We build robots for machine tending and sell them through dealers, who add the gripper and the guard.
We need a small six-axis industrial arm in the middle price range, to load lathes and mills.

1. It carries 7 kg, gripper included. The load's centre of mass may lie 50 mm ahead of the tool face and 40 mm off its axis.
2. It reaches 884 mm from the waist axis to the wrist centre, standing on the floor.
3. The waist turns at least 150° each way.
4. The three main axes reach at least 200°/s and the three wrist axes at least 350°/s.
5. It returns to a taught point within ±0.05 mm.
6. If the power fails in any pose, the loaded arm stays where it is.
7. It lives with coolant splash, oil mist and chips, and can be wiped down.
8. The forearm offers the gripper six signal lines (24 V, 1 A) and two separate air lines for 4 mm tube.
9. The tool face has six M5 on a 27 mm circle round a 10 H7 recess, to suit our dealers' grippers.
10. The base bolts to our stands with four M12 on a 175 mm square. With its sockets, but without plugs, it stays within 240 mm wide and 360 mm long.
11. It runs from our separate cabinet, which has six 200 V servo outputs and 24 V brake outputs.
12. It weighs no more than 50 kg.
13. It remembers its position for three months unplugged. After a drive is changed, a dealer can set the axis to zero again without measuring equipment.
14. We expect to sell 300 a year. Price matters, but so does a long working life. Processes and suppliers are open.

---

**What the load asks of each joint**

1. *Work at full stretch.* The load's centre can lie √(140² + 40²) = 146 mm from the wrist centre. About the shoulder (J2) it pulls 7 × 9.81 × (0.450 + 0.412 + 0.146) = 69 N m. The links add about 93 N m, an estimate still to be checked by weighing.

| Axis | Must hold | Rated / peak | Speed | Drive |
|---|---|---|---|---|
| J1 | no weight | 118 / 304 N m | 300°/s | 750 W, belt 32:40, 80:1 |
| J2 | 162 N m | 178 / 459 | 230 | 750 W direct, 120:1 |
| J3 | 60 | 87 / 204 | 330 | 400 W, belt 1:1, 100:1 |
| J4 | 11 | 20 / 44 | 450 | 150 W, belt 25:40, 50:1 |
| J5 | 11 | 16 / 37 | 440 | 100 W, belt 1:1, 80:1 |
| J6 | 2.7 | 5.5 / 19 | 600 | 50 W direct, 50:1 |

   J2 has the least margin. Its full speed at rated torque is 178 × 4.01 = 715 W at the joint before losses, so a 750 W motor gives that only in short strokes.

2. *Strain wave reducers throughout.* One arc minute of play at the waist moves the wrist 884 × 0.00029 = 0.26 mm, five times the allowance. That rules out ordinary planetary gearheads.

**Getting wires through five joints**

3. *Forks at shoulder and elbow.* An arm hung on one side of the shoulder needs fewer pieces. But the J2 and J3 reducers have solid input shafts, so the wires would have to pass outside, among the chips. In a fork, the reducer sits on the left and a thin bearing on a hollow journal on the right, and the wires go through the journal. The arm's root is 110 mm wide in a 113 mm gap.

4. *The reducer sets the centre.* The journals' spigots are 0.15 mm loose in their cheeks and are screwed down after the reducer, so the two bearings don't fight. The removable elbow cheek sits on two dowels: the rear one locates it, and the front one stands in a slot that points at the rear one. In two round holes, the scatter of their distance would make some cheeks tight.

5. *Waist motor behind the axis.* Under the reducer it would block the hollow centre. It stands upright, 95 mm behind the axis, half in the column and half in a rear box that also carries the sockets.

6. *Elbow motor in the upper arm.* The elbow housing is 96 mm wide between the cheeks, and the motor is 115 mm long. It goes 160 mm below the elbow axis and drives by belt, which leaves the housing to the wires and the J4 drive.

7. *J6 motor in the wrist.* Shafts from the elbow would have to share J4's 19 mm bore with the wires. In the wrist body, the 0.45 kg motor's middle lies 6 mm from the J5 axis, so it hardly loads J5.

8. *Loose single wires at the joints.* The free length is 690 mm at J1 and 570 mm at J4, so 170° gives about 250 and 300° of twist a metre. That is hard on a jacketed cable of this size. The wires are therefore fine-stranded and lie loose in a braid, held at both sides of each joint from J1 to J5.

**Links that are housings**

9. *Sand-cast A356-T6.* The upper arm milled from solid would start as a block of over 40 kg, and at 300 a year dies are hard to pay back. Sand casting gives hollow links with walls of 6 mm (pedestal), 5.5 (upper arm) and 4.5 (elbow and forearm). It asks for about 1° of draft, cores with wide openings, and 2.5 mm of stock on machined faces.

10. *Friction carries the torque.* Twelve M5 at 6.5 kN on a 132 mm circle hold 12 × 6.5 × 0.15 × 66 = 770 N m at J2, against a peak of 459.

11. *A steel cap at J5.* The forearm's nose is 98 mm high round an 80 mm reducer, which leaves no room for a ring of screws. A 4 mm C45 cap reaches back to seven M4 and a dowel. They hold about 110 N m by friction, three times the peak.

12. *Sealing.* Most flat covers sit on 0.5 mm nitrile sheet, and the lower arm cover on foam; the bottom plate, under the column, has no gasket yet and needs one, as coolant can run in between the foot's pads. The shoulder covers close on foam, 2.5 mm squeezed to 1.75, because their edge follows a curve.

**Ends of travel and zero**

13. *Stops for an overrun.* A lug meets a rubber block at J1. Steel keys with polyurethane buffers run in grooves at J2 and J3, and a padded key stops J4. At peak torque the J3 buffer bears 204 / 0.059 = 3.5 kN on 14 × 7 mm, or 35 MPa. Each key comes out under a cover with the joint left whole. J5 and J6 are limited by the controller.

14. *Zero by pin.* A 3 mm gauge pin drops through one link into the next at J1 to J5. J6 has scribed marks.

15. *Position memory.* Six encoders draw 0.6 mA, so one 2.4 Ah cell lasts 4000 h. Two cells, joined through a small board, let a dealer change one while the other holds the count.

**Making**

- Castings, 14 kinds: A356-T6, milled, painted.
- J2 and J3 caps, journals, J6 adapter and hollow pulleys: 6061-T6, turned, then drilled or grooved on the mill. J4 bulkhead and J4 motor mount: 6061-T6, milled.
- Input shafts, J5 cap, stop keys and J4 stop lug: C45, because they are small and highly loaded.
- Motor plates and brackets: laser-cut steel, zinc-plated. Lids: aluminium sheet.
- Cable tubes: turned acetal, to line the spinning hollow shafts.
- Stop block: moulded nitrile. J2 and J3 buffers: moulded polyurethane. Gaskets: nitrile and foam sheet, laser-cut.
- Bought: motors with brake and absolute encoder, reducers, belts, bearings, seals, connectors, air fittings and cells.

**Assembly and service**

1. J1 reducer and motor into the pedestal, then the shoulder, screwed down through the hatch in its saddle. Lay the base wiring.
2. Lower the upper arm into the fork. Fit the J2 reducer from the left, the journal and motor from the right.
3. Fit the J3 reducer, motor and belt, then the elbow housing. Close the fork with the removable cheek.
4. Lay the forearm wiring, then thread the J4 drive and the forearm over it.
5. Fit the wrist, the J5 drive, and the J6 motor and reducer from the front.
6. Zero the axes, plug the pin holes and close the covers.

The J3 belt comes out under the left elbow cover. The J4 belt has a window, but the wiring runs through its loop and must be unplugged and drawn back first.

**Check against the brief**

1. Load of 7 kg: not shown yet. J2 has only 16 N m in hand (162 of 178), and the links' 93 are an estimate, to be worked out from the pieces' weights before release. Above 109, J2 needs lighter links or a larger reducer. Heat in continuous duty is to be tested.
2. Reach: met, 22 + 450 + 412 = 884 mm.
3. Waist: met, ±170°.
4. Speed: planned with room to spare; the slowest are J2 at 230 and J5 at 440°/s. But that takes 4600 to 6000 rpm at the motors, which are specified only by their rated 3000; their order must also name a top speed of 6000.
5. Repeatability: to be tested.
6. Power failure: to be tested, J6 included. By calculation the brakes hold about 290, 130, 38 and 25 N m at J2 to J5, against 162, 60, 11 and 11.
7. Splash and chips: to be tested.
8. Forearm services: met, six lines and two air circuits.
9. Tool face: met, six M5 on a 27 mm circle round a 10 H7 recess.
10. Base: met, 213 mm wide and about 320 long with sockets, with four 13.5 mm holes for M12 on a 175 mm square.
11. Cabinet: one power connector and two signal sockets carry all its lines. The buyer must still say whether its drives read the motors' encoders (5 V, RS-485) and give J2 its 10.2 A at peak.
12. Mass: the working budget is 40 kg, but the pieces add up to about 45. Under 50 either way; to be weighed.
13. Memory and zero: met, 4000 h on one cell against 2200 in three months; J6 is set only by eye.
14. Price: not costed. Working life: to be tested.

A weak spot that I don't accept:
- The stops don't take a crash at full speed, and a guard and a controller alone are too little cover for that. Before release, those of J1 to J3 must be made, and tested, to halt the loaded arm from full speed; that costs travel, of which J1 has 20° to spare each way. To be worked out for each are the energy, of which the load alone brings about 100 J at J1, the buffer's stroke, and the strength of the lug, pin or key. The model still has the weaker stops.

Weak spots that stay open:
- Twist life of the wiring is unproven. It must be cycled over the full travel of J1 and J4; if wires break early, they need more free length.
- The pedestal's column wall may hold some shrinkage; the first castings need a look there, and the foundry must change the feeding if it shows.

design.py (build123d, millimetres) builds the pieces and their assembly, and ends with product, the parts list, where each made piece names the folder of its shop programs. Part 1 of 6:

FILE: design.py
"""Enclosed six-axis industrial arm: 7 kg payload, 884 mm reach to the wrist centre.

Each link has its own frame, on its joint: x forward, y to the robot's left, z up (along the arm in the upper arm).
The drives lie on the left, the support bearings and the harness on the right.
"""
import math
from functools import cache
from typing import NamedTuple

from build123d import *


LEFT, RIGHT, UP, DOWN, FRONT, BACK = (0, 1, 0), (0, -1, 0), (0, 0, 1), (0, 0, -1), (1, 0, 0), (-1, 0, 0)
STANDING, HANGING = (Align.CENTER, Align.CENTER, Align.MIN), (Align.CENTER, Align.CENTER, Align.MAX)
FAR = 700  # beyond any piece

# ---------------------------------------------------------------- axes
J2_HEIGHT, J2_AHEAD = 390, 22
ARM_LENGTH = 450
J4_OFFSET = 40
FOREARM_LENGTH = 410
TOOL_LENGTH = 90
J2_POSE, J3_POSE = 42.5, 9.5  # forward from an upright arm, downward from a square forearm
TRAVEL = {"J1": (-170, 170), "J2": (-97, 131), "J3": (-170, 45), "J4": (-170, 170), "J5": (-120, 120), "J6": (-360, 360)}
J2_XZ, J3_XZ, J5_XZ = (J2_AHEAD, J2_HEIGHT), (0, ARM_LENGTH), (FOREARM_LENGTH, J4_OFFSET)

# ---------------------------------------------------------------- machined features
PITCH = {3: 0.5, 4: 0.7, 5: 0.8, 6: 1.0, 8: 1.25, 16: 1.5}
CLEARANCE = {3: 3.4, 4: 4.5, 5: 5.5, 6: 6.6, 8: 9}
COUNTERBORE = {3: 6, 4: 8, 5: 10, 6: 11, 8: 14}
HEAD = {3: (5.5, 2.5), 4: (7, 3), 5: (8.5, 4), 6: (10, 5), 8: (13, 6)}  # ISO 4762: head, key
LEAD_IN = 0.5
GASKET_SHEET, GASKET = 0.5, 0.4  # as cut, and squeezed under its cover
SEAM = 1  # beside an edge that stays as cast
SLIP, CENTRED, PRESS = 0.04, 0.02, 0.09  # off a pilot; off one that centres a wave generator or an axis; on an acetal collar
FLOAT = 0.15  # off the rims of caps and journals, which take their centre from the reducer
LIGHTLY_SEATED = 0.01  # interference of the input bearings; half of it on the small tail bearings
UNDER = 0.02  # the hole that keeps a pin is reamed so much under size
END_FLOAT = 0.3  # of a support bearing: the reducer's own bearing locates the link
FOAM_T, FOAM_GAP, THIN_FOAM = 3, 2, 1.5  # foam strips: free, squeezed, and the thin one that closes a seam
STOCK = 2.5  # on the faces of a casting that are machined
ZERO_PIN, ZERO_DEPTH = 3, 4  # a gauge pin drops through one link into the next where the axis reads zero
KEY_W, KEY_NOSE, KEY_FLANGE, KEY_PLAY = 8, 24, 6, 0.1  # stop keys of J2 and J3: width, length of the nose, thickness of the flange, play in the cheek
KEY_OUTLINE, KEY_SCREW = [(-16, 31), (2, 31), (17, 21)], (10, 14)  # half the flange, outward and sideways from the nose
BUFFER, BUFFER_W, BUFFER_GAP, GROOVE_W, GROOVE_WALL = 16, 7, 0.8, 9, 3.5  # their buffers, the play at the end of travel, the groove
RING_T, EARTH_WASHER = 1, {3: (3.2, 6, 0.4), 4: (4.3, 8, 0.5)}  # an earth point: one wire's ring terminal on a DIN 6798 washer
TUBE_RECESS = 2.2  # traps a cable tube's flange against the reducer
DRAFT = math.tan(math.radians(1))  # on foot, lugs and pads


class Holes(NamedTuple):
    """Like holes with their mouths at `at`, open toward `out`. size is the screw's, or the diameter of a plain or reamed hole."""
    kind: str  # clear, plain, reamed, tapped, tapped through
    at: list
    out: tuple
    size: float
    depth: float
    sink: float = 0  # height of the counterbore over the mouth


class Seat(NamedTuple):
    """A round recess or bore. One that fits has a lead-in; it is bored up to 100."""
    at: tuple
    out: tuple
    d: float
    depth: float
    fits: bool = False


class Support(NamedTuple):
    """Thin section bearing across the joint from the reducer, clearance C3."""
    bore: float
    d: float
    width: float

    @property
    def seat(self):
        """The aluminium still grips the outer ring at 70 C."""
        return round(0.9995 * self.d, 2)

    @property
    def journal(self):
        """The inner ring slides, and the journal grows into it as it warms."""
        return round(0.9997 * self.bore, 2)


class Stop(NamedTuple):
    """A key that is screwed through a cheek at radius r, at an angle from x toward z. Its nose carries a buffer at each end, and runs in a groove of the next link.
    Key and buffers come out together under the cover, with the joint left whole."""
    joint: str
    centre: tuple
    r: float
    angle: float
    face: float  # y of the next link's side
    cheek: tuple  # y of the cheek's inner and outer face
    reach: float  # of nose and buffers into the groove

    @property
    def plane(self):
        """z points out of the next link's side, x to the key's middle."""
        return facing(on_y(self.centre, self.face), LEFT if self.face > 0 else RIGHT, on_y(polar(1, self.angle), 0))

    @property
    def floor(self):
        return self.face - math.copysign(self.reach + 1, self.face)

    @property
    def holes(self):
        (outward, sideways), top = KEY_SCREW, abs(self.cheek[1] - self.face) + KEY_FLANGE
        return Holes("clear", [tuple(self.plane.from_local_coords((self.r + outward, s * sideways, top))) for s in (1, -1)], tuple(self.plane.z_dir), 6, KEY_FLANGE)

    @property
    def buffers(self):
        """The end faces of the nose, in the key's frame."""
        return [facing((*polar(self.r, s * self.span(KEY_NOSE / 2)), -self.reach / 2), (*polar(1, s * (90 + self.span((KEY_NOSE + BUFFER) / 2))), 0)) for s in (1, -1)]

    def span(self, length):
        return math.degrees(length / self.r)

    def shank(self, play=0):
        half = self.span(KEY_NOSE / 2 + BUFFER - BUFFER_W / 2)
        return arc_slot(self.r, -half, half, KEY_W + play)

    def slot(self):
        return Pos(*self.centre) * Rot(0, 0, self.angle) * self.shank(KEY_PLAY)

    def groove(self, wall=0):
        (start, end), beyond = TRAVEL[self.joint], self.span(KEY_NOSE / 2 + BUFFER + BUFFER_GAP - GROOVE_W / 2)
        return arc_slot(self.r, self.angle + start - beyond, self.angle + end + beyond, GROOVE_W + 2 * wall)


def facing(at, out, x=None):
    return Plane(at, x or (UP if out[0] else FRONT), out)


def ring(at, out, pcd, angles, start=0):
    """Points on a bolt circle: so many, evenly spaced, or at the angles listed."""
    angles = [start + 360 * k / angles for k in range(angles)] if isinstance(angles, int) else angles
    return [tuple(facing(at, out).from_local_coords(polar(pcd / 2, a))) for a in angles]


def polar(r, angle, centre=(0, 0)):
    return centre[0] + r * math.cos(math.radians(angle)), centre[1] + r * math.sin(math.radians(angle))


def on_y(xz, y):
    return xz[0], y, xz[1]


def at_y(points, y):
    return [on_y(p, y) for p in points]


def at_x(points, x):
    return [(x, y, z) for y, z in points]


def at_z(points, z):
    return [(x, y, z) for x, y in points]


def grid(centre, a, b):
    return [(centre[0] + i * a / 2, centre[1] + j * b / 2) for i, j in ((-1, -1), (1, -1), (1, 1), (-1, 1))]


def under(holes, kind, depth, between=0):
    """The holes of the next piece down that take the same screws."""
    return Holes(kind, [tuple(Vector(p) - Vector(holes.out) * (holes.depth + between)) for p in holes.at], holes.out, holes.size, depth)


def earth_points(faces, out, size=4):
    """Screws that each hold one ring terminal and its serrated washer on a bare, machined face."""
    stack = RING_T + EARTH_WASHER[size][2]
    return Holes("clear", [tuple(Vector(p) + Vector(out) * stack) for p in faces], out, size, stack)


def local(holes, frame):
    """The same holes, seen from a piece that stands at frame."""
    out = frame.to_local_coords(frame.origin + Vector(holes.out))
    return holes._replace(at=[tuple(frame.to_local_coords(Vector(p))) for p in holes.at], out=tuple(round(v) for v in out))


# ---------------------------------------------------------------- bought drive units
class Motor(NamedTuple):
    watts: int
    frame: float
    length: float
    flange: float
    pilot: float
    pcd: float
    screw: int
    screws: int
    shaft: float
    reach: float  # shaft's end over the flange
    brake: float
    encoder: float
    grams: int
    amps: float
    wire: str
    plug: str


MOTOR_750 = Motor(750, 80, 125, 8, 70, 90, 6, 4, 19, 35, 26, 23, 2900, 4.4, "AWG18", "Mini-Fit 2x3")
MOTOR_400 = Motor(400, 60, 115, 6, 50, 70, 5, 4, 14, 30, 26, 22, 1500, 2.6, "AWG20", "Mini-Fit 2x3")
MOTOR_150 = Motor(150, 40, 100, 5, 30, 46, 4, 2, 8, 25, 24, 18, 680, 1.6, "AWG24", "Micro-Fit 2x3")
MOTOR_100 = Motor(100, 40, 88, 5, 30, 46, 4, 2, 8, 25, 24, 18, 560, 1.0, "AWG26", "Micro-Fit 2x3")
MOTOR_50 = Motor(50, 40, 76, 5, 30, 46, 4, 2, 8, 25, 18, 21, 450, 0.6, "AWG26", "lead")
SOCKET = {"Mini-Fit 2x3": (14.2, 10, 9), "Micro-Fit 2x3": (10.3, 7.3, 6), "JST GH 7": (10.5, 4.6, 3)}  # width, height, depth
SHAFT_SHOULDER = 3  # over a motor's flange
KEY = {8: (3, 1.2), 14: (5, 2), 19: (6, 2.5)}  # DIN 6885 keys, as on servo motors: width, height over the shaft
END_SCREW = {8: 3, 14: 5, 19: 6}
WASHER = {3: (9, 0.8), 6: (25, 1.5)}


class HollowUnit(NamedTuple):
    """Closed strain wave unit with a hollow input shaft; z = 0 is the flange's seat."""
    od: float
    flange: float
    pcd: float
    screw: int
    body: float
    below: float
    output_z: float
    input_z: float
    bore: float
    shaft: float
    output_d: float
    output_pcd: float
    input_d: float
    input_pcd: float
    input_screw: int


class HatUnit(NamedTuple):
    """Hat-type strain wave unit on a crossed roller bearing; z = 0 is the circular spline's face."""
    od: float
    length: float
    pcd: float
    screw: int
    spline_d: float
    spline_w: float
    spline_pcd: float
    spline_holes: int
    teeth_d: float
    race_d: float
    o_ring: tuple
    bore: float
    hub: tuple  # z of the wave generator's hub


J1_UNIT = HollowUnit(147, 11, 132, 5, 115, 32.5, 25, -39.5, 36, 44, 97, 72, 54, 45, 4)
J2_UNIT = HatUnit(142, 42, 132, 5, 110, 12, 100, 16, 81, 113, (116, 2), 19, (-9, 23.5))
J3_UNIT = HatUnit(110, 34, 102, 4, 85, 10, 77, 16, 63.5, 88, (90, 1.8), 14, (7, 20))
J4_UNIT = HollowUnit(84, 7, 74, 3, 64, 28.5, 20, -35.5, 19, 24, 54, 40, 32, 25.5, 3)
J5_UNIT = HatUnit(80, 18.5, 74, 3, 60, 4.5, 54, 18, 43, 62, (63, 1.5), 8, (3, 10))
OUTPUT_PILOT, CAP_PILOT, DOWEL_ANGLE = 3, 1.5, 15  # a link on a hollow unit's output; a cap in a hat unit; a dowel between two of twelve screws
J6_RING, J6_RING_T, J6_PCD, J6_BODY, J6_PILOT, J6_TEETH_D = 78, 8, 71, 61, 56, 43
TOOL_D, TOOL_PCD, TOOL_RECESS = 42, 27, 10  # tool face: six M5 round a 10 H7 recess


class InputShaft(NamedTuple):
    """Belt-driven input of a hat unit, on a ball bearing at each side of the wave generator."""
    unit: HatUnit
    bearing: tuple  # in the cap
    bearing_z: float
    tail: tuple  # in the link that turns
    seal: tuple
    hub: tuple  # the cap's: diameter, end
    pulley: tuple  # from, to
    key: float

    @property
    def tail_z(self):
        return 1 - self.tail[2]

    @property
    def tail_depth(self):
        """With the shaft's end float."""
        return 0.2 - self.tail_z

    @property
    def seal_z(self):
        return self.bearing_z + self.bearing[2] + 0.5


# with the belts set to 180 and 60 N, the bearings' L10 at 3000 rpm is 32,000 and 50,000 h
J3_INPUT = InputShaft(J3_UNIT, (15, 32, 9), 21.5, (10, 22, 6), (15, 26, 7), (40, 38), (40, 61), 10)
J5_INPUT = InputShaft(J5_UNIT, (10, 22, 6), 11, (5, 13, 4), (10, 18, 4), (28, 21.5), (22, 32), 6)
CIRCLIP = {8: (0.8, 7.6, 0.9, 1.5, 3.2), 14: (1, 13.4, 1.1, 2.1, 3.5)}  # DIN 471: thickness, groove's diameter and width, back, lugs


class Belt(NamedTuple):
    """HTD belt from the motor's pulley to the reducer's."""
    pitch: int
    width: float
    teeth: int
    motor: int
    driven: int
    grade: str = "standard"

    def radius(self, teeth):
        return teeth * self.pitch / (2 * math.pi)

    @property
    def centres(self):
        free = (self.teeth - (self.motor + self.driven) / 2) * self.pitch
        return (free + math.sqrt(free ** 2 - 8 * (self.radius(self.driven) - self.radius(self.motor)) ** 2)) / 4


J1_BELT, J3_BELT, J4_BELT, J5_BELT = Belt(5, 15, 74, 32, 40), Belt(5, 9, 84, 20, 20, "high-torque"), Belt(3, 6, 63, 25, 40, "high-torque"), Belt(3, 6, 110, 30, 30)
HTD = {3: (0.38, 1.28, 1.9, 0.8), 5: (0.57, 2.16, 3.2, 1.15)}  # pitch line over the tips, groove depth, groove width, belt's back
PULLEY_HUB, PULLEY_RIM, PULLEY_PLAY = 8, 1.25, 1.5

# ---------------------------------------------------------------- pedestal
FOOT, FOOT_TOP, FOOT_CORNER, PAD, PAD_HEIGHT = 213, 19, 20, 40, 2.5
FOOT_EDGE, FOOT_DOWELS = 2.5, [(73, 99), (-73, -99)]
COLUMN = [(103.5, 22), (99.3, 110), (106, 209)]  # radius, height
DECK, DECK_T, PEDESTAL_WALL = 209, 11, 6
BOX_SEAM, BOX_BACK, BOX_WALL = -138, -190, 5
BOX_SIDE = [(10, 51), (70, 73.5), (125, 81), (168, 73.5), (204, 50)]  # height, half width
BOX_SCOOP = [(-145, 210), (-162, 182), (-192, 166.5)]
BOX_SCREWS = [(s * y, z) for s in (1, -1) for y, z in ((46, 20), (67.5, 80), (71.5, 142), (42, 195.5))]
BOX_BOSS, BOX_CORNER_FILL = 10, [(s * 47, 197) for s in (1, -1)]  # their bosses are slim, to freeze with the wall; the upper two are tied into the corners
STOP_X, STOP_FOOT, STOP_BLOCK = -126.5, 221, (19, 20, 23)
J1_PIN, J1_PIN_DEPTH = (12, 45), 26  # soft steel inside the rubber block: it bends in a crash, and both are then changed
BOTTOM_PLATE_Z, BOTTOM_PLATE_D, BOTTOM_OPENING, SHEET = 10, 186, 164, 5
EARTH_PAD, EARTH_PAD_Y, EARTH_XZ = [(-106, 15), (-70, 15), (-70, 52), (-111, 48), (-115, 42)], -72, (-99.5, 38.5)
J1_PLATE_Z, J1_PLATE_T = 142, 6
J1_PADS, J1_PAD_D, J1_LEDGE_T = [(-25, -48), (-25, 48)], 47, 7  # the ledges that carry the pads are about as thick as the wall
J1_PLATE_SLOTS = [(x + s * 15, y) for x, y in J1_PADS for s in (-1, 1)]
J1_MOTOR_AT = facing((-J1_BELT.centres, 0, J1_PLATE_Z), UP)
J1_BELT_Z, J1_PULLEY_T = 159, 21
J1_ZERO = (0, 80)  # under the left shoulder cover

J1_FLANGE_HOLES = Holes("clear", ring((0, 0, DECK + J1_UNIT.flange), UP, J1_UNIT.pcd, 12), UP, 5, J1_UNIT.flange)
J1_PLATE_HOLES = Holes("clear", at_z(J1_PLATE_SLOTS, J1_PLATE_Z), DOWN, 6, J1_PLATE_T)
BOTTOM_HOLES = Holes("clear", ring((0, 0, BOTTOM_PLATE_Z - SHEET), DOWN, 175, 6, 30), DOWN, 4, SHEET)
BOX_HOLES = Holes("clear", at_x(BOX_SCREWS, BOX_SEAM - 8), BACK, 4, 8 - GASKET, 45)
EARTH_HOLES = earth_points(at_z([(-32, -63), (-18, -63)], J1_PLATE_Z + J1_PLATE_T), DOWN)
PEDESTAL_CUTS = {
    "bottom recess": Seat((0, 0, PAD_HEIGHT), DOWN, BOTTOM_PLATE_D + 1, BOTTOM_PLATE_Z - PAD_HEIGHT),
    "reducer bore": Seat((0, 0, DECK), UP, J1_UNIT.body, DECK_T + 1, True),
    "floor bolts": Holes("plain", at_z(grid((0, 0), 175, 175), 0), DOWN, 13.5, FOOT_TOP + 1),  # for M12
    "reducer screws": under(J1_FLANGE_HOLES, "tapped through", DECK_T),
    "motor plate screws": under(J1_PLATE_HOLES, "tapped through", 11),
    "bottom screws": under(BOTTOM_HOLES, "tapped through", 5),
    "stop pin": Holes("reamed", [(STOP_X, 0, STOP_FOOT)], UP, J1_PIN[0] - UNDER, J1_PIN_DEPTH),
    "foot dowels": Holes("reamed", at_z(FOOT_DOWELS, 0), DOWN, 6, 10),
    "J1 zero": Holes("reamed", [(*J1_ZERO, DECK)], UP, ZERO_PIN, ZERO_DEPTH),
    "cover screws": under(BOX_HOLES, "tapped", 9, GASKET),
    "inner earth screws": under(EARTH_HOLES, "tapped through", 11),
    "outer earth screw": Holes("tapped", [on_y(EARTH_XZ, EARTH_PAD_Y)], RIGHT, 6, 8)}

# rear cover: y, z of what it carries
POWER_YZ, ROUND_YZ, AIR_YZ = (-29, 113), [(40, 136), (40, 86)], [(47, 48), (29, 48)]
POWER_FLANGE, POWER_SCREWS, POWER_OPENING = (93, 43), (83, 32), (62, 35)  # heavy-duty bulkhead housing, size 10B
BOX_FLOOR = BOX_BACK + BOX_WALL
BOARD_YZ, BOARD, BOARD_CORNER, BOARD_SCREWS, BOARD_LIFT = (-38, 60), (32, 44, 1.6), 2, [(-11.5, -17.5), (11.5, 17.5)], 5
CELL_YZ, CELL_D, CELL_LENGTH, STRAP_Z, STRAP_SPAN, STRAP_W, STRAP_T = (7, 46), 14.5, 50, 35, 46, 16, 1
CELL_BAY, CELL_RIB = 50.8, 7  # between two round ribs, for IEC size AA at its longest, 50.5
POWER_HOLES = Holes("clear", at_x(grid(POWER_YZ, *POWER_SCREWS), BOX_BACK - 4), BACK, 4, 4)
ROUND_HOLES = Holes("clear", at_x([p for c in ROUND_YZ for p in grid(c, 27, 27)], BOX_BACK - 3), BACK, 3, 3)
BOARD_AT = facing((BOX_FLOOR + BOARD_LIFT, *BOARD_YZ), FRONT, LEFT)
BOARD_HOLES = Holes("clear", [tuple(BOARD_AT.from_local_coords((*p, BOARD[2]))) for p in BOARD_SCREWS], FRONT, 3, BOARD[2])
STRAP_HOLES = Holes("clear", [(BOX_FLOOR + BOARD_LIFT + STRAP_T, CELL_YZ[0] + s * STRAP_SPAN / 2, STRAP_Z) for s in (1, -1)], FRONT, 3, STRAP_T)
REAR_COVER_CUTS = {
    **{f"signal socket {k}": Seat((BOX_BACK, *c), BACK, 24, BOX_WALL + 0.5) for k, c in enumerate(ROUND_YZ, 1)},
    "air inlets": Holes("tapped through", at_x(AIR_YZ, BOX_BACK), BACK, 8, BOX_WALL),
    "cover screws": BOX_HOLES,
    "power socket screws": under(POWER_HOLES, "tapped through", BOX_WALL),
    "signal socket screws": under(ROUND_HOLES, "tapped through", BOX_WALL),
    "strap screws": under(STRAP_HOLES, "tapped", 6),
    "board screws": under(BOARD_HOLES, "tapped", 5.5)}

# tie brackets: the foot lies on z = 0 toward +x, the leg stands at x = 0
BRACKET_T, BRACKET_W, BRACKET_FOOT, BRACKET_LEG, TIE_HEIGHT = 1.5, 18, 14, 21, 17
BRACKET_PATH = [(BRACKET_FOOT, BRACKET_T / 2), (BRACKET_T / 2, BRACKET_T / 2), (BRACKET_T / 2, BRACKET_LEG)]
TIE_SLOT_W, TIE_SLOT_Z = 9, (9, 14)
BRACKET_SCREWS = [(9.5, -4.5), (9.5, 4.5)]
BRACKET_AT = {"base": facing((-22, -60, BOTTOM_PLATE_Z), UP, RIGHT), "window": facing((-6, -69.5, 277), LEFT, UP), "shoulder": facing((8, -68, 299), RIGHT),
              "stem": facing((-41, -41.5, 125), LEFT, BACK), "cheek": facing((-18, -60, 359), RIGHT), "elbow": facing((-10, 16, 32), RIGHT, DOWN),
              "forearm": facing((210, 43, 30), RIGHT)}
BRACKET_HOLES = {name: Holes("clear", [tuple(at.from_local_coords((*p, BRACKET_T))) for p in BRACKET_SCREWS], tuple(at.z_dir), 3, BRACKET_T)
                 for name, at in BRACKET_AT.items()}
BRACKET_HOLES |= {name: under(BRACKET_HOLES[name], "clear", BRACKET_T)._replace(out=RIGHT) for name in ("window", "stem")}  # their legs reach in through a window

# ---------------------------------------------------------------- shoulder
SKIRT_R, SKIRT_Z, SHELF, SADDLE = 106, 210.5, 250, 291
SADDLE_SLOPE = [(-90, SADDLE), (-107, 288)]  # behind the covers
FLOOR_Z, FLOOR_T, FLOOR_PAD, HATCH, LID, LID_T = DECK + J1_UNIT.output_z, 9, 80, 83, 100, 3
FORK, PLATE_Y, COVER_WALL = 56.5, 68, 4  # inner and outer face of each cheek plate
CHEEK_R, CHEEK_REAR, CHEEK_FRONT, CHEEK_FILLET = 78, (-75, 230), (63, 60), 7.5  # a cheek's milled edge: radius about J2; x and blend of each flank; at the shelf
# cheek, shelf and cover are all milled: the foam is squeezed 0.75, and the gap strays 0.45 with the play of the cover's screws
SEAL_BAND, SEAL_T, SEAL_GAP, SEAL_LEAD_IN = 8, 2.5, 1.75, 1
CHEEK_ROOT = (FORK, 87, [(-73, 390), (-85.5, 330), (-89, 280)], [(112, 242), (83, 260), (68.5, 292), (80, 324)])  # y, radius, rear edge, front edge
CHEEK_TIP = (132, 71.5, [(-52, 390), (-69, 330), (-76, 280)], [(109, 240), (80.5, 258.5), (65, 296), (72, 328)])
DOME = [(250, 0, 106, 106), (272, 0, 107.5, 108), (297, 7, 113.5, 118), (325, 17, 121.5, 152), (357, 21, 126.5, 200),
        (390, 22, 128, 222), (422, 22, 125.7, 225), (452, 22, 119.3, 220), (482, 22, 108.5, 210)]  # z, x and y of the crown, radius
DOME_BLEND = 3
LUG = [(100, 221, 246, 13), (131, 225, 231, 5)]  # root and tip: x, bottom, top, half width
BOSS_WEBS = (0, 60, 120, 180, 175, -20)  # the way from each boss to the cover's wall
DOME_SCREWS = [polar(67, a, J2_XZ) for a in BOSS_WEBS[:4]]
SKIRT_SCREWS = [(-60, 327), (60, 316), (-47, 257), (54, 257)]
ROOT_HALF, J2_MOTOR_Y, J2_UNIT_Y, J2_CAP_T = 55, 41, 53, 8
J2_BEARING, J3_BEARING, J5_BEARING = Support(130, 146, 8), Support(80, 100, 10), Support(60, 75, 7)
# at the drives' peak torque, the buffers bear 35 MPa at J2 and J3, and 21 at J4; like that of J1, these stops take an overrun, not a crash at full speed
J2_STOP, J2_ZERO = Stop("J2", J2_XZ, 76, -150, ROOT_HALF, (FORK, PLATE_Y), 25), (74.5, 60)
J2_JOURNAL = (121, 133, 152, 12)  # bore, spigot, flange, flange thickness
J2_CAP_Y = J2_UNIT_Y + J2_UNIT.length + J2_CAP_T
JOG_Y, JOG_X, JOG_TOP, JOG_R = 73, 36, 352, 80.5  # the right cheek is set back under the J2 boss
JOG_FACE, JOG_PLATE = PLATE_Y + J2_JOURNAL[3], (JOG_X - 5, JOG_TOP + 10)  # y, and the rear and upper edge, of the plate behind it
COVER_BOSSES = {1: at_y(DOME_SCREWS, J2_CAP_Y) + at_y(SKIRT_SCREWS, PLATE_Y),
                -1: at_y(DOME_SCREWS, -JOG_FACE) + [on_y(p, -JOG_FACE if p[0] > JOG_X else -PLATE_Y) for p in SKIRT_SCREWS]}

J1_OUTPUT_HOLES = Holes("clear", ring((0, 0, FLOOR_Z + FLOOR_T), UP, J1_UNIT.output_pcd, 12), UP, 5, FLOOR_T)
J1_DOWEL_HOLE = Holes("reamed", ring((0, 0, FLOOR_Z), UP, J1_UNIT.output_pcd, [DOWEL_ANGLE]), DOWN, 5 - UNDER, FLOOR_T + 0.5)
LID_HOLES = Holes("clear", ring((0, 0, SADDLE), UP, 91, 4, 45), UP, 3, LID_T)
J2_CAP_HOLES = Holes("clear", ring(on_y(J2_XZ, J2_CAP_Y), LEFT, J2_UNIT.pcd, 12, 15), LEFT, 5, J2_CAP_T)
J2_JOURNAL_HOLES = Holes("clear", ring(on_y(J2_XZ, -PLATE_Y - 7), RIGHT, 141, 6, 30), RIGHT, 4, 7, 5)
SHOULDER_COVER_HOLES = {s: Holes("clear", [(x, y + s * 9, z) for x, y, z in COVER_BOSSES[s]], (0, s, 0), 4, 9, 42) for s in (1, -1)}
SHOULDER_COVER_SPOTS = {s: Holes("plain", [(x, y - s * 9, z) for x, y, z in COVER_BOSSES[s]], (0, -s, 0), 14, 9) for s in (1, -1)}
SHOULDER_EARTH_HOLES = earth_points(at_y([(-34, 300), (-47, 300)], -PLATE_Y), RIGHT)
J2_SEAT_Y = J2_UNIT_Y + J2_UNIT.spline_w
SHOULDER_CUTS = {
    "lid recess": Seat((0, 0, SADDLE), UP, LID + 1, LID_T + GASKET),
    "output pilot": Seat((0, 0, FLOOR_Z - OUTPUT_PILOT), DOWN, J1_UNIT.output_d, OUTPUT_PILOT, True),
    "tube recess": Seat((0, 0, FLOOR_Z), DOWN, 56.5, TUBE_RECESS),
    "tube bore": Seat((0, 0, FLOOR_Z + TUBE_RECESS), DOWN, 48, FLOOR_T + 1, True),
    "earth screws": under(SHOULDER_EARTH_HOLES, "tapped", 7),
    "stop screws": under(J2_STOP.holes, "tapped through", PLATE_Y - FORK),
    "reducer seat": Seat(on_y(J2_XZ, PLATE_Y), LEFT, J2_UNIT.od, PLATE_Y - J2_SEAT_Y, True),
    "spline passage": Seat(on_y(J2_XZ, J2_SEAT_Y), LEFT, 118, J2_SEAT_Y - FORK + 1),
    "flange recess": Seat(on_y(J2_XZ, -JOG_FACE), RIGHT, J2_JOURNAL[2] + 0.4, J2_JOURNAL[3]),
    "journal bore": Seat(on_y(J2_XZ, -PLATE_Y), RIGHT, J2_JOURNAL[1], PLATE_Y - FORK + 1, True),
    "J1 screws": J1_OUTPUT_HOLES,
    "J1 dowel": J1_DOWEL_HOLE,
    "J1 zero": Holes("reamed", [(*J1_ZERO, SHELF - 7)], DOWN, ZERO_PIN, 7),
    "J2 zero": Holes("reamed", [on_y(polar(*J2_ZERO, J2_XZ), PLATE_Y)], LEFT, ZERO_PIN, PLATE_Y - FORK + 1.5),
    "lid screws": under(LID_HOLES, "tapped through", 7 - GASKET, GASKET),
    "reducer screws": under(J2_CAP_HOLES, "tapped through", J2_SEAT_Y - FORK, J2_UNIT.length - J2_UNIT.spline_w),
    "journal screws": under(J2_JOURNAL_HOLES, "tapped through", PLATE_Y - FORK),
    "left cover screws": Holes("tapped", COVER_BOSSES[1][4:], LEFT, 4, 8.5),
    "right cover screws": Holes("tapped", COVER_BOSSES[-1][4:], RIGHT, 4, 8.5),
    **{f"{name} bracket screws": under(BRACKET_HOLES[name], "tapped", 5.5) for name in ("window", "shoulder")}}

# ---------------------------------------------------------------- upper arm
# z, rear x, front x, half width, crown of front and rear, crown of the sides, corner radius
ARM = [(0, -87, 87, 56.5, 2.8, 1, 3), (50, -82, 71, 54.5, 3, 2, 6), (100, -75, 48.5, 54, 4, 3, 10), (150, -70.5, 37, 60, 4, 4, 12),
       (200, -68, 32, 72, 4.5, 4, 13), (250, -65, 31.5, 86, 5, 4, 13), (300, -63.5, 36, 95, 5, 4, 12), (350, -64.5, 45, 97, 5.5, 3, 9),
       (400, -68.5, 61, 97, 6, 1.5, 5), (450, -72.5, 72.5, 97, 6.8, 0.5, 1.5)]
ARM_WALL = 5.5
ROOT_RELIEF = (84, 82.5, 18, -180)  # in the right half of the root: radius at the parting and at the side, from and to which angle
ELBOW_HALF, ELBOW_GAP, CROTCH, EGG_Y, CHEEK_FOOT = 48, 50, 362, 98, 200
NOTCH = ((12, CROTCH), (35, 283), 56)  # top and tip of the scoop under the elbow, its radius
EGG_R, EGG_SIDE, EGG_LENGTH, EGG_TILT = 63.5, [(53.5, -60), (34, -102)], 120, 9.5
EGG_DOME = [(0, 1), (3.5, 0.985), (8, 0.89), (12.5, 0.7), (15.5, 0.46), (16.8, 0.25), (17.3, 0.08)]  # height, scale of the outline
EGG_SCREWS = [(0, 58), (57.3, 9), (-57.3, 9), (47.5, -59), (-47.5, -59), (0, -113)]
EGG_RIM, EGG_RIM_Y = 12, 85
EGG_AT = {s: Location(on_y(J3_XZ, s * EGG_Y)) * Rot(0, EGG_TILT, 0) * Location(facing((0, 0, 0), (0, s, 0), (-s, 0, 0))) for s in (1, -1)}
CHEEK_SCREWS, CHEEK_DOWELS = [(-47, 326), (25, 326), (-53, 258), (19, 258)], [(-54, 296), (26, 288)]
CHEEK_PIN_SLIDE = 1  # the rear dowel locates the cheek; the front one only clocks it, in a slot that points at the rear one
ARM_COVER_Y, ARM_COVER_R, ARM_COVER_FOOT, ARM_COVER_SCREWS = -40, 88, 55, [(-64, 72), (41, 87)]
ARM_WINDOW, ARM_HOLLOW, ARM_SEAL = ((-18, 145), 54, 84), (76, 88, 14), (88, 100, 20)  # in the arm; in its cover; round both
J3_UNIT_Y, J3_CAP_T, J3_WALL, J3_PLATE_Y, J3_PLATE_T, J3_BELT_Y = 25, 4, 7, 46.5, 6, 71.5
J3_BELT_ANGLE, BELT_WAY, BELT_WAY_Y, PULLEY_WALL = -95, (5, 20), 65.5, 4  # a channel for each strand; the arm's wall leaves the belt 10 to pass the motor's pulley
J3_SEAT_Y = J3_UNIT_Y + J3_UNIT.length + J3_CAP_T
J3_MOTOR_XZ = polar(J3_BELT.centres, J3_BELT_ANGLE, J3_XZ)
J3_PLATE_SLOTS = (24, 80)
J3_JOURNAL, J3_JOURNAL_Y = (68, 85, 100, 4), -58  # bore, spigot, flange, flange thickness
J3_STOP, J3_ZERO = Stop("J3", J3_XZ, 59, -100, -ELBOW_HALF, (-ELBOW_GAP, J3_JOURNAL_Y - 2), 14), (58, -17)
CHEEK_PAD = [(-45, 415), (-43, 380), (-22, 349), (-2, 349), (25, 386), (25, 415)]  # under the stop key and the tie bracket
ROLLER_Y, ROLLER_D, ROLLER_HUB, ROLLER_W, ROLLER_THROW, ROLLER_SOCKET = 65, 30, 20, 13, 6, 7.5  # tightens the J3 belt at mid-span; drawn slackest
ROLLER_XZ = polar(J3_BELT.radius(J3_BELT.driven) + HTD[J3_BELT.pitch][3] + ROLLER_D / 2, J3_BELT_ANGLE - 90, polar(J3_BELT.centres / 2, J3_BELT_ANGLE, J3_XZ))
ROLLER_BAY = ROLLER_D + 2 * ROLLER_THROW + 4  # cored
TIGHT_WAY = (9, -19.5)  # the channel of the strand that the roller has pressed in fully: its slant, and its offset from the J3 axis

J2_SPLINE_START = 180 / J2_UNIT.spline_holes  # each of the motor's screws lies between two of the spline's
J2_SPLINE_HOLES = Holes("clear", ring((0, J2_UNIT_Y - 6.5, 0), RIGHT, J2_UNIT.spline_pcd, J2_UNIT.spline_holes, J2_SPLINE_START), RIGHT, 5, 6.5, 5.5)
J3_FLANGE_HOLES = Holes("clear", ring(on_y(J3_XZ, J3_UNIT_Y + J3_UNIT.spline_w), RIGHT, J3_UNIT.pcd, 12, J3_BELT_ANGLE), RIGHT, 4, J3_UNIT.length - J3_UNIT.spline_w)
J3_PLATE_HOLES = Holes("clear", at_y(grid(J3_MOTOR_XZ, *J3_PLATE_SLOTS), J3_PLATE_Y), RIGHT, 5, J3_PLATE_T)
J3_JOURNAL_HOLES = Holes("clear", ring(on_y(J3_XZ, J3_JOURNAL_Y - J3_JOURNAL[3]), RIGHT, 93, 8), RIGHT, 3, J3_JOURNAL[3])
ROLLER_PIVOT = (ROLLER_XZ[0] + ROLLER_THROW, ROLLER_XZ[1])
ROLLER_HOLE = Holes("clear", [on_y(ROLLER_PIVOT, ROLLER_Y + ROLLER_W)], LEFT, 5, ROLLER_W)
CHEEK_HOLES = Holes("clear", at_y(CHEEK_SCREWS, -ELBOW_GAP - 23), RIGHT, 6, 23, 25)
ARM_COVER_HOLES = Holes("clear", at_y(ARM_COVER_SCREWS, ARM_COVER_Y - 5), RIGHT, 6, 5, 12)
EGG_HOLES = {s: Holes("clear", [tuple((at * Pos(*p, 3)).position) for p in EGG_SCREWS], (0, s, 0), 4, 3) for s, at in EGG_AT.items()}
UPPER_ARM_CUTS = {
    "spline pilot": Seat((0, ROOT_HALF, 0), LEFT, J2_UNIT.spline_d, ROOT_HALF - J2_UNIT_Y, True),
    "bearing seat": Seat((0, -ROOT_HALF, 0), RIGHT, J2_BEARING.seat, J2_BEARING.width, True),
    "motor face": Seat((0, J2_MOTOR_Y - 2, 0), RIGHT, 116, 2),
    "motor pilot": Seat((0, J2_UNIT_Y, 0), LEFT, MOTOR_750.pilot, J2_UNIT_Y - J2_MOTOR_Y + 0.5, True),
    "J3 reducer seat": Seat(on_y(J3_XZ, ELBOW_GAP), RIGHT, J3_UNIT.od, J3_SEAT_Y - ELBOW_GAP, True),
    "pulley passage": Seat(on_y(J3_XZ, J3_SEAT_Y), RIGHT, 88, J3_WALL + 1),
    "roller face": Seat(on_y(ROLLER_PIVOT, ROLLER_Y + STOCK), LEFT, ROLLER_HUB + 2, STOCK),
    "roller screw": under(ROLLER_HOLE, "tapped", 9),
    "J2 zero": Holes("reamed", [on_y(polar(*J2_ZERO), ROOT_HALF)], LEFT, ZERO_PIN, ZERO_DEPTH),
    "spline screws": J2_SPLINE_HOLES,
    "motor screws": Holes("tapped through", ring((0, J2_UNIT_Y, 0), LEFT, MOTOR_750.pcd, 4, 45), LEFT, 6, J2_UNIT_Y - J2_MOTOR_Y),
    "J3 reducer screws": under(J3_FLANGE_HOLES, "tapped through", J3_WALL, J3_CAP_T),
    "motor plate screws": under(J3_PLATE_HOLES, "tapped through", 8),
    "cheek screws": under(CHEEK_HOLES, "tapped through", 14),
    "dowels": Holes("reamed", at_y(CHEEK_DOWELS, -ELBOW_GAP), RIGHT, 5 - UNDER, 8),
    "arm cover screws": under(ARM_COVER_HOLES, "tapped through", 14),
    "bracket screws": under(BRACKET_HOLES["stem"], "tapped through", 7),
    "elbow cover screws": under(EGG_HOLES[1], "tapped", 8)}
ELBOW_CHEEK_CUTS = {
    "flange face": Seat(on_y(J3_XZ, J3_JOURNAL_Y - 2), RIGHT, J3_JOURNAL[2] + 1, 2),
    "journal bore": Seat(on_y(J3_XZ, -ELBOW_GAP), LEFT, J3_JOURNAL[1], -J3_JOURNAL_Y - ELBOW_GAP + 2.5, True),
    "journal screws": under(J3_JOURNAL_HOLES, "tapped through", -J3_JOURNAL_Y - ELBOW_GAP),
    "stop screws": under(J3_STOP.holes, "tapped through", J3_STOP.cheek[0] - J3_STOP.cheek[1]),
    "J3 zero": Holes("reamed", [on_y(polar(*J3_ZERO, J3_XZ), -ELBOW_GAP)], LEFT, ZERO_PIN, ARM_WALL + 1),
    "cheek screws": CHEEK_HOLES,
    "dowel": Holes("reamed", at_y(CHEEK_DOWELS[:1], -ELBOW_GAP), LEFT, 5, 9),
    "cover screws": under(EGG_HOLES[-1], "tapped", 8),
    "bracket screws": under(BRACKET_HOLES["cheek"], "tapped through", 7)}
ELBOW_COVER_HOLES = Holes("clear", at_z(EGG_SCREWS, 3 - GASKET), UP, 4, 3 - GASKET, 10)

# ---------------------------------------------------------------- elbow housing and forearm
# x, bottom z, top z, half width, crown of top and bottom, crown of the sides, corner radius
SEAM_SECTION = (-33, 91, 62, 4, 10.5, 5)
ELBOW = [(4, -73, 81, 56, 4, 4, 4), (34, -65, 85, 58, 4, 6, 4), (62, -44, 88, 61, 4, 9, 5), (88, -34.5, 90, 62, 4, 10.5, 5), (113, *SEAM_SECTION)]
FOREARM = [(116, *SEAM_SECTION), (178, -31.5, 93.5, 62, 4, 10, 4.5), (240, -29, 94.5, 62, 4, 10, 4), (300, -24.5, 93.5, 62, 4, 10, 4),
           (355, -18.5, 91, 62, 3.8, 10, 4), (FOREARM_LENGTH, -11, 87, 62, 3.5, 10, 4)]
LINK_WALL = 4.5
BULKHEAD_X, J4_SEAT_X, FOREARM_X = 108, 120, 121
FLARE = {0: [(118, -46), (69, 30), (51, 100)], 16: [(132, -46), (104, 30), (100, 100)]}  # where the sides widen again, and by how much
ELBOW_WEB_Y, BULKHEAD_SCREWS = 16, [(s * y, z) for s in (1, -1) for y, z in ((44, -22), (54, 22), (44, 80))]  # reached with J4 turned
GROOVE_BED = (65, 68, 325, 29)  # under the J3 stop's groove: radius, from and to which angle, width
BULKHEAD_DOWELS, BULKHEAD_FLAT = [(54, 34), (-54, 34)], [(47, -34), (59, -6)]  # dowels; a flat on each lower corner
BULKHEAD_PIN, BULKHEAD_PIN_SLIDE = 5, 1  # the left dowel locates the bulkhead; the right one only clocks it, in a slot that points at the left
J4_BELT_ANGLE, J4_SLIDE = -100, 3
J4_MOTOR_YZ, J4_BELT_X, J4_PULLEY_T = polar(J4_BELT.centres, J4_BELT_ANGLE, (0, J4_OFFSET)), 81.5, 8
SMALL_PLATE_T, SMALL_PLATE_SPAN = 5, 54
J4_MOTOR_X, MOUNT_WEB, MOUNT_SPAN, MOUNT_LEG, MOUNT_DROP = 63, 7, 44, (12, 20), 13.5  # the J4 motor's mount, which leads its heat to the bulkhead
MOUNT_SCREWS = [(J4_MOTOR_YZ[0] + s * MOUNT_SPAN / 2, J4_MOTOR_YZ[1] - MOUNT_DROP) for s in (1, -1)]  # reached with J4 turned
BELT_COVER_Z, BELT_COVER_T, BELT_COVER, BELT_WINDOW = -32, 2, ((85, 0), 36, 68, 6), ((85, 0), 26, 46, 6.5)  # under the J4 belt
KEY_HOLE_D, KEY_HOLE_X, KEY_CAP_X, KEY_CAP_W = 47, 333, 336.5, 7  # in the slot's wall, for the spot facer and the key to the J4 screws
DRAIN_AT, DRAIN_RECESS = (148, -33, -29.5), 8
J4_OUTPUT_X, FOREARM_WEB = J4_SEAT_X + J4_UNIT.output_z, 11
J4_RECESS_X, J4_ZERO = J4_OUTPUT_X - OUTPUT_PILOT, (-8, -18)
J4_STOP_ANGLE, J4_LUG_R, J4_LUG_FOOT, J4_LUG_H = 171, (32.5, 42), 6, 12.5  # a lug on the reducer's flange meets a padded key in the forearm
J4_LUG_AT, J4_LUG_ANGLES = facing((J4_SEAT_X + J4_UNIT.flange, 0, J4_OFFSET), FRONT, LEFT), (-45, -15, 15, 45)
J4_KEY_X, J4_KEY_Y, J4_KEY_W, J4_KEY_HEAD, J4_BUFFER = (133.5, 147), (-32, -44), 7, 2, (6, 10, 2)  # x of nose and screw, y of the nose's ends; it comes out under the right cover
COVER_Y, COVER_X = 48, {1: 245, -1: FOREARM_X}
COVER_SCREWS = {1: [(272, 83), (272, -16.5), (388, 79), (395, -3)],
                -1: [(127, 81), (127, -22), (268, 84), (300, -15), (395, 78.5), (397, -3.5), (451, 38)]}
SLOT_HALF, SLOT = 36.5, [(316, 98), (351, 55), (351, 25), (314, -28)]
AIR_XY, PLUG_XY, AIR_Z, PLUG_Z = (187, 18), (241, 17), 89, 92
J5_UNIT_Y, J5_CAP_T, J5_PLATE_Y, J5_BELT_Y, CHANNEL, CHANNEL_Y = 25, 4, 33, 52, 48, -42
J5_CAP_Y = J5_UNIT_Y + J5_UNIT.length
J5_MOTOR_XZ = (FOREARM_LENGTH - J5_BELT.centres, J4_OFFSET)
# the cheek's nose is too narrow for screws round the J5 reducer, so a steel cap carries it; the cap's screws hold 110 N m by friction, three times the peak
J5_LOBE, J5_LOBE_SCREWS, J5_DOWEL_X = (73, 66), [(-46, 0), *((x, s * 27) for s in (1, -1) for x in (-37, -52, -67))], -65
J5_JOURNAL = (53, 62, 74, 3)  # bore, spigot, flange, flange thickness
J5_ZERO = (40.5, 180)

J3_SPLINE_HOLES = Holes("clear", ring((0, J3_UNIT_Y - 4.5, 0), RIGHT, J3_UNIT.spline_pcd, J3_UNIT.spline_holes), RIGHT, 4, 4.5, 4.5)
BULKHEAD_HOLES = Holes("clear", at_x(BULKHEAD_SCREWS, BULKHEAD_X + 7.5), FRONT, 4, 7.5, 4.5)
J4_FLANGE_HOLES = Holes("clear", [tuple(J4_LUG_AT.from_local_coords(polar(J4_UNIT.pcd / 2, a))) for a in range(75, 300, 30)], FRONT, 3, J4_UNIT.flange)
J4_LUG_HOLES = Holes("clear", [tuple(J4_LUG_AT.from_local_coords((*polar(J4_UNIT.pcd / 2, a), J4_LUG_FOOT - 3))) for a in J4_LUG_ANGLES], FRONT, 3, J4_LUG_FOOT - 3, 3)

J4_KEY_HOLE = Holes("clear", [(J4_KEY_X[1], -COVER_Y - J4_KEY_HEAD, J4_OFFSET)], RIGHT, 3, COVER_Y + J4_KEY_HEAD + J4_KEY_Y[0])
BELT_COVER_HOLES = Holes("clear", [(BELT_COVER[0][0], s * 28.5, BELT_COVER_Z - GASKET - BELT_COVER_T) for s in (1, -1)], DOWN, 3, BELT_COVER_T)
MOUNT_HOLES = Holes("clear", at_x(MOUNT_SCREWS, BULKHEAD_X + 6.5), FRONT, 5, 6.5, 5.5)
J4_DOWEL_HOLE = Holes("reamed", ring((J4_OUTPUT_X, 0, J4_OFFSET), FRONT, J4_UNIT.output_pcd, [DOWEL_ANGLE]), BACK, 3 - UNDER, 5)
ELBOW_EARTH_HOLES = earth_points(at_y([(6, 23), (17, 23)], ELBOW_WEB_Y), RIGHT)
FOREARM_PAD, FOREARM_PAD_Y = ((217, 40.5), 22, 45), BRACKET_AT["forearm"].origin.Y  # under the tie bracket and the earth screws
FOREARM_EARTH_HOLES = earth_points(at_y([(213, 47), (213, 57)], FOREARM_PAD_Y), RIGHT)
J4_OUTPUT_HOLES = Holes("clear", ring((J4_OUTPUT_X + FOREARM_WEB, 0, J4_OFFSET), FRONT, J4_UNIT.output_pcd, 12), FRONT, 3, FOREARM_WEB)
J5_PLATE_HOLES = Holes("clear", ring(on_y(J5_MOTOR_XZ, J5_PLATE_Y + SMALL_PLATE_T), LEFT, SMALL_PLATE_SPAN, 2, 90), LEFT, 4, SMALL_PLATE_T)
J5_FLANGE_HOLES = Holes("clear", ring(on_y(J5_XZ, J5_CAP_Y + J5_CAP_T), LEFT, J5_UNIT.pcd, 12), LEFT, 3, J5_CAP_T)
J5_LOBE_HOLES = Holes("clear", [(FOREARM_LENGTH + x, J5_CAP_Y + J5_CAP_T, J4_OFFSET + z) for x, z in J5_LOBE_SCREWS], LEFT, 4, J5_CAP_T)
J5_DOWEL_HOLE = Holes("reamed", [(FOREARM_LENGTH + J5_DOWEL_X, J5_CAP_Y, J4_OFFSET)], LEFT, 4 - UNDER, 8)
J5_JOURNAL_HOLES = Holes("clear", ring(on_y(J5_XZ, CHANNEL_Y - J5_JOURNAL[3]), RIGHT, 68.4, 4, 45), RIGHT, 3, J5_JOURNAL[3])
CLIP_HOLE = Holes("clear", [(332, CHANNEL_Y - 2.5, 22)], RIGHT, 4, 2.5)
FOREARM_COVER_HOLES = {s: Holes("clear", at_y(COVER_SCREWS[s], s * (COVER_Y + 2.5)), (0, s, 0), 3, 2.5 - GASKET, 8) for s in (1, -1)}
USER_HOLES = Holes("clear", at_z(grid(PLUG_XY, 21, 21), PLUG_Z + 3), UP, 3, 3)
ELBOW_HOUSING_CUTS = {
    "reducer recess": Seat((0, ELBOW_HALF, 0), LEFT, J3_UNIT.od + 3, ELBOW_HALF - J3_UNIT_Y - 5),
    "spline pilot": Seat((0, J3_UNIT_Y + 5, 0), LEFT, J3_UNIT.spline_d, 5, True),
    "bearing seat": Seat((0, -ELBOW_HALF, 0), RIGHT, J3_BEARING.seat, J3_BEARING.width, True),
    "inner face": Seat((0, ELBOW_WEB_Y - 1.5, 0), RIGHT, 88, 1.5),
    "input bearing seat": Seat((0, J3_UNIT_Y, 0), LEFT, J3_INPUT.tail[1] + LIGHTLY_SEATED, J3_INPUT.tail_depth, True),
    "input bearing relief": Seat((0, J3_UNIT_Y - J3_INPUT.tail_depth, 0), LEFT, 18, 1),
    "J3 zero": Holes("reamed", [on_y(polar(*J3_ZERO), -ELBOW_HALF)], RIGHT, ZERO_PIN, ZERO_DEPTH),
    "dowels": Holes("reamed", at_x(BULKHEAD_DOWELS, BULKHEAD_X), FRONT, BULKHEAD_PIN - UNDER, 8),
    "earth screws": under(ELBOW_EARTH_HOLES, "tapped", 5.5),
    "belt cover screws": under(BELT_COVER_HOLES, "tapped through", LINK_WALL, GASKET),
    "spline screws": J3_SPLINE_HOLES,
    "bulkhead screws": under(BULKHEAD_HOLES, "tapped", 9.5),
    "bracket screws": under(BRACKET_HOLES["elbow"], "tapped", 5.2)}
BULKHEAD_CUTS = {
    "reducer bore": Seat((J4_SEAT_X, 0, J4_OFFSET), FRONT, J4_UNIT.body, J4_SEAT_X - BULKHEAD_X + 0.5, True),
    "housing screws": BULKHEAD_HOLES,
    "reducer screws": under(J4_FLANGE_HOLES, "tapped through", J4_SEAT_X - BULKHEAD_X),
    "dowel": Holes("reamed", at_x(BULKHEAD_DOWELS[:1], J4_SEAT_X), FRONT, BULKHEAD_PIN, J4_SEAT_X - BULKHEAD_X + 0.5),
    "lug screws": under(J4_LUG_HOLES, "tapped through", J4_SEAT_X - BULKHEAD_X, J4_UNIT.flange),
    "J4 zero": Holes("reamed", [(J4_SEAT_X, *J4_ZERO)], FRONT, ZERO_PIN, ZERO_DEPTH)}
FOREARM_CUTS = {
    "flange recess": Seat((FOREARM_X, 0, J4_OFFSET), BACK, J4_UNIT.od + 3, J4_RECESS_X - FOREARM_X),
    "cap seat": Seat((SLOT[1][0], 0, J4_OFFSET), FRONT, KEY_HOLE_D, SLOT[1][0] - KEY_CAP_X, True),
    "face for the J4 screws": Seat((SLOT[1][0], 0, J4_OFFSET), FRONT, KEY_HOLE_D - 1, SLOT[1][0] - J4_OUTPUT_X - FOREARM_WEB),
    "output pilot": Seat((J4_OUTPUT_X - OUTPUT_PILOT, 0, J4_OFFSET), BACK, J4_UNIT.output_d, OUTPUT_PILOT, True),
    "J4 dowel": J4_DOWEL_HOLE,
    "stop screw": under(J4_KEY_HOLE, "tapped", 7.5, 0.5),
    "J5 dowel": J5_DOWEL_HOLE,
    "J4 zero": Holes("reamed", [(FOREARM_X, *J4_ZERO)], BACK, ZERO_PIN, 6),
    "J5 zero": Holes("reamed", [on_y(polar(*J5_ZERO, J5_XZ), CHANNEL_Y)], RIGHT, ZERO_PIN, -CHANNEL_Y - SLOT_HALF + 1),
    "drain recess": Seat((*DRAIN_AT[:2], DRAIN_AT[2] - 3), DOWN, DRAIN_RECESS, 3),
    "drain plug": Holes("tapped through", [DRAIN_AT], DOWN, 4, 5),
    "earth screws": under(FOREARM_EARTH_HOLES, "tapped", 7),
    "tube recess": Seat((J4_OUTPUT_X, 0, J4_OFFSET), BACK, 32.5, TUBE_RECESS),
    "tube bore": Seat((J4_OUTPUT_X + TUBE_RECESS, 0, J4_OFFSET), BACK, 27, FOREARM_WEB - 1, True),
    "J5 reducer bore": Seat(on_y(J5_XZ, COVER_Y), LEFT, J5_UNIT.od, COVER_Y - SLOT_HALF + 1, True),
    "journal bore": Seat(on_y(J5_XZ, CHANNEL_Y), RIGHT, J5_JOURNAL[1], -CHANNEL_Y - SLOT_HALF + 1, True),
    "manifold recess": Seat((*AIR_XY, 95), UP, 36, 95 - AIR_Z),
    "manifold": Holes("tapped through", [(*AIR_XY, AIR_Z)], UP, 16, 6),
    "user socket": Holes("plain", [(*PLUG_XY, PLUG_Z)], UP, 17, 9),
    "socket screws": under(USER_HOLES, "tapped", 6),
    "J4 screws": Holes("clear", ring((J4_OUTPUT_X, 0, J4_OFFSET), BACK, J4_UNIT.output_pcd, 12), BACK, 3, FOREARM_WEB),
    "motor plate screws": under(J5_PLATE_HOLES, "tapped through", 7),
    "J5 cap screws": under(J5_LOBE_HOLES, "tapped through", J5_CAP_Y - SLOT_HALF),
    "journal screws": under(J5_JOURNAL_HOLES, "tapped through", -CHANNEL_Y - SLOT_HALF),
    "clip screw": under(CLIP_HOLE, "tapped through", -CHANNEL_Y - SLOT_HALF),
    "left cover screws": under(FOREARM_COVER_HOLES[1], "tapped", 7.6, GASKET),
    "right cover screws": under(FOREARM_COVER_HOLES[-1], "tapped", 7.6, GASKET),
    "bracket screws": under(BRACKET_HOLES["forearm"], "tapped", 5.5)}
J5_RELIEFS = {title: Seat(on_y(xz, COVER_Y + GASKET), RIGHT, d, depth) for title, xz, d, depth in (  # milled in the left cover
    ("relief over the J5 cap", J5_XZ, J5_UNIT.od + 1, 2.6), ("relief over the driven pulley", J5_XZ, 36, 9.6), ("relief over the motor's pulley", J5_MOTOR_XZ, 38, 9.6))}
J5_SHAFT_RELIEF = Holes("plain", [on_y(J5_MOTOR_XZ, J5_PLATE_Y + MOTOR_100.reach)], RIGHT, 14, 1)

# ---------------------------------------------------------------- wrist
WRIST_R, WRIST_HALF, COLLAR_D, COLLAR_X, WRIST_FLAT_R = 44.5, 35, 82, 62, 50
J6_UNIT_X, J6_SEAT_X, J6_MOTOR_X, WRIST_WEB_Y = COLLAR_X - J6_RING_T, 51.5, 44, 21
J6_ANGLES = [a + half for half in (0, 180) for a in (-45, -15, 15, 45)]
SHIELD_D, SHIELD_T, SHIELD_AT = 66, 0.5, facing((0, WRIST_WEB_Y, 0), RIGHT)  # shuts the J5 reducer's grease in
J5_SPLINE_HOLES = Holes("clear", ring((0, WRIST_WEB_Y - SHIELD_T, 0), RIGHT, J5_UNIT.spline_pcd, [a + half for half in (0, 180) for a in (60, 80, 100, 120)]),
                        RIGHT, 3, J5_UNIT_Y - WRIST_WEB_Y + SHIELD_T)
TONGUE_SCREWS = [p for p in J5_SPLINE_HOLES.at if p[2] > 25]  # two of them also hold the tongue to which the J6 leads are tied
TONGUE_W, TONGUE_AT = 16, Plane((0, WRIST_WEB_Y - SHIELD_T, 0), UP, RIGHT)
TONGUE_Z, TONGUE_LEG, TONGUE_SLOT = 21.5, 56, (44, 49)  # it reaches over the J6 motor into the J5 journal
TONGUE_PATH = [(TONGUE_Z + 9, BRACKET_T / 2), (TONGUE_Z, BRACKET_T / 2), (TONGUE_Z, TONGUE_LEG)]
J6_HOLES = Holes("clear", ring((COLLAR_X - 3.5, 0, 0), FRONT, J6_PCD, J6_ANGLES), FRONT, 3, J6_RING_T - 3.5)
WRIST_EARTH_HOLE, WRIST_EARTH_BOSS = earth_points([(-31, 16.5, 17.5)], FRONT, 3), 8  # beside the J6 encoder
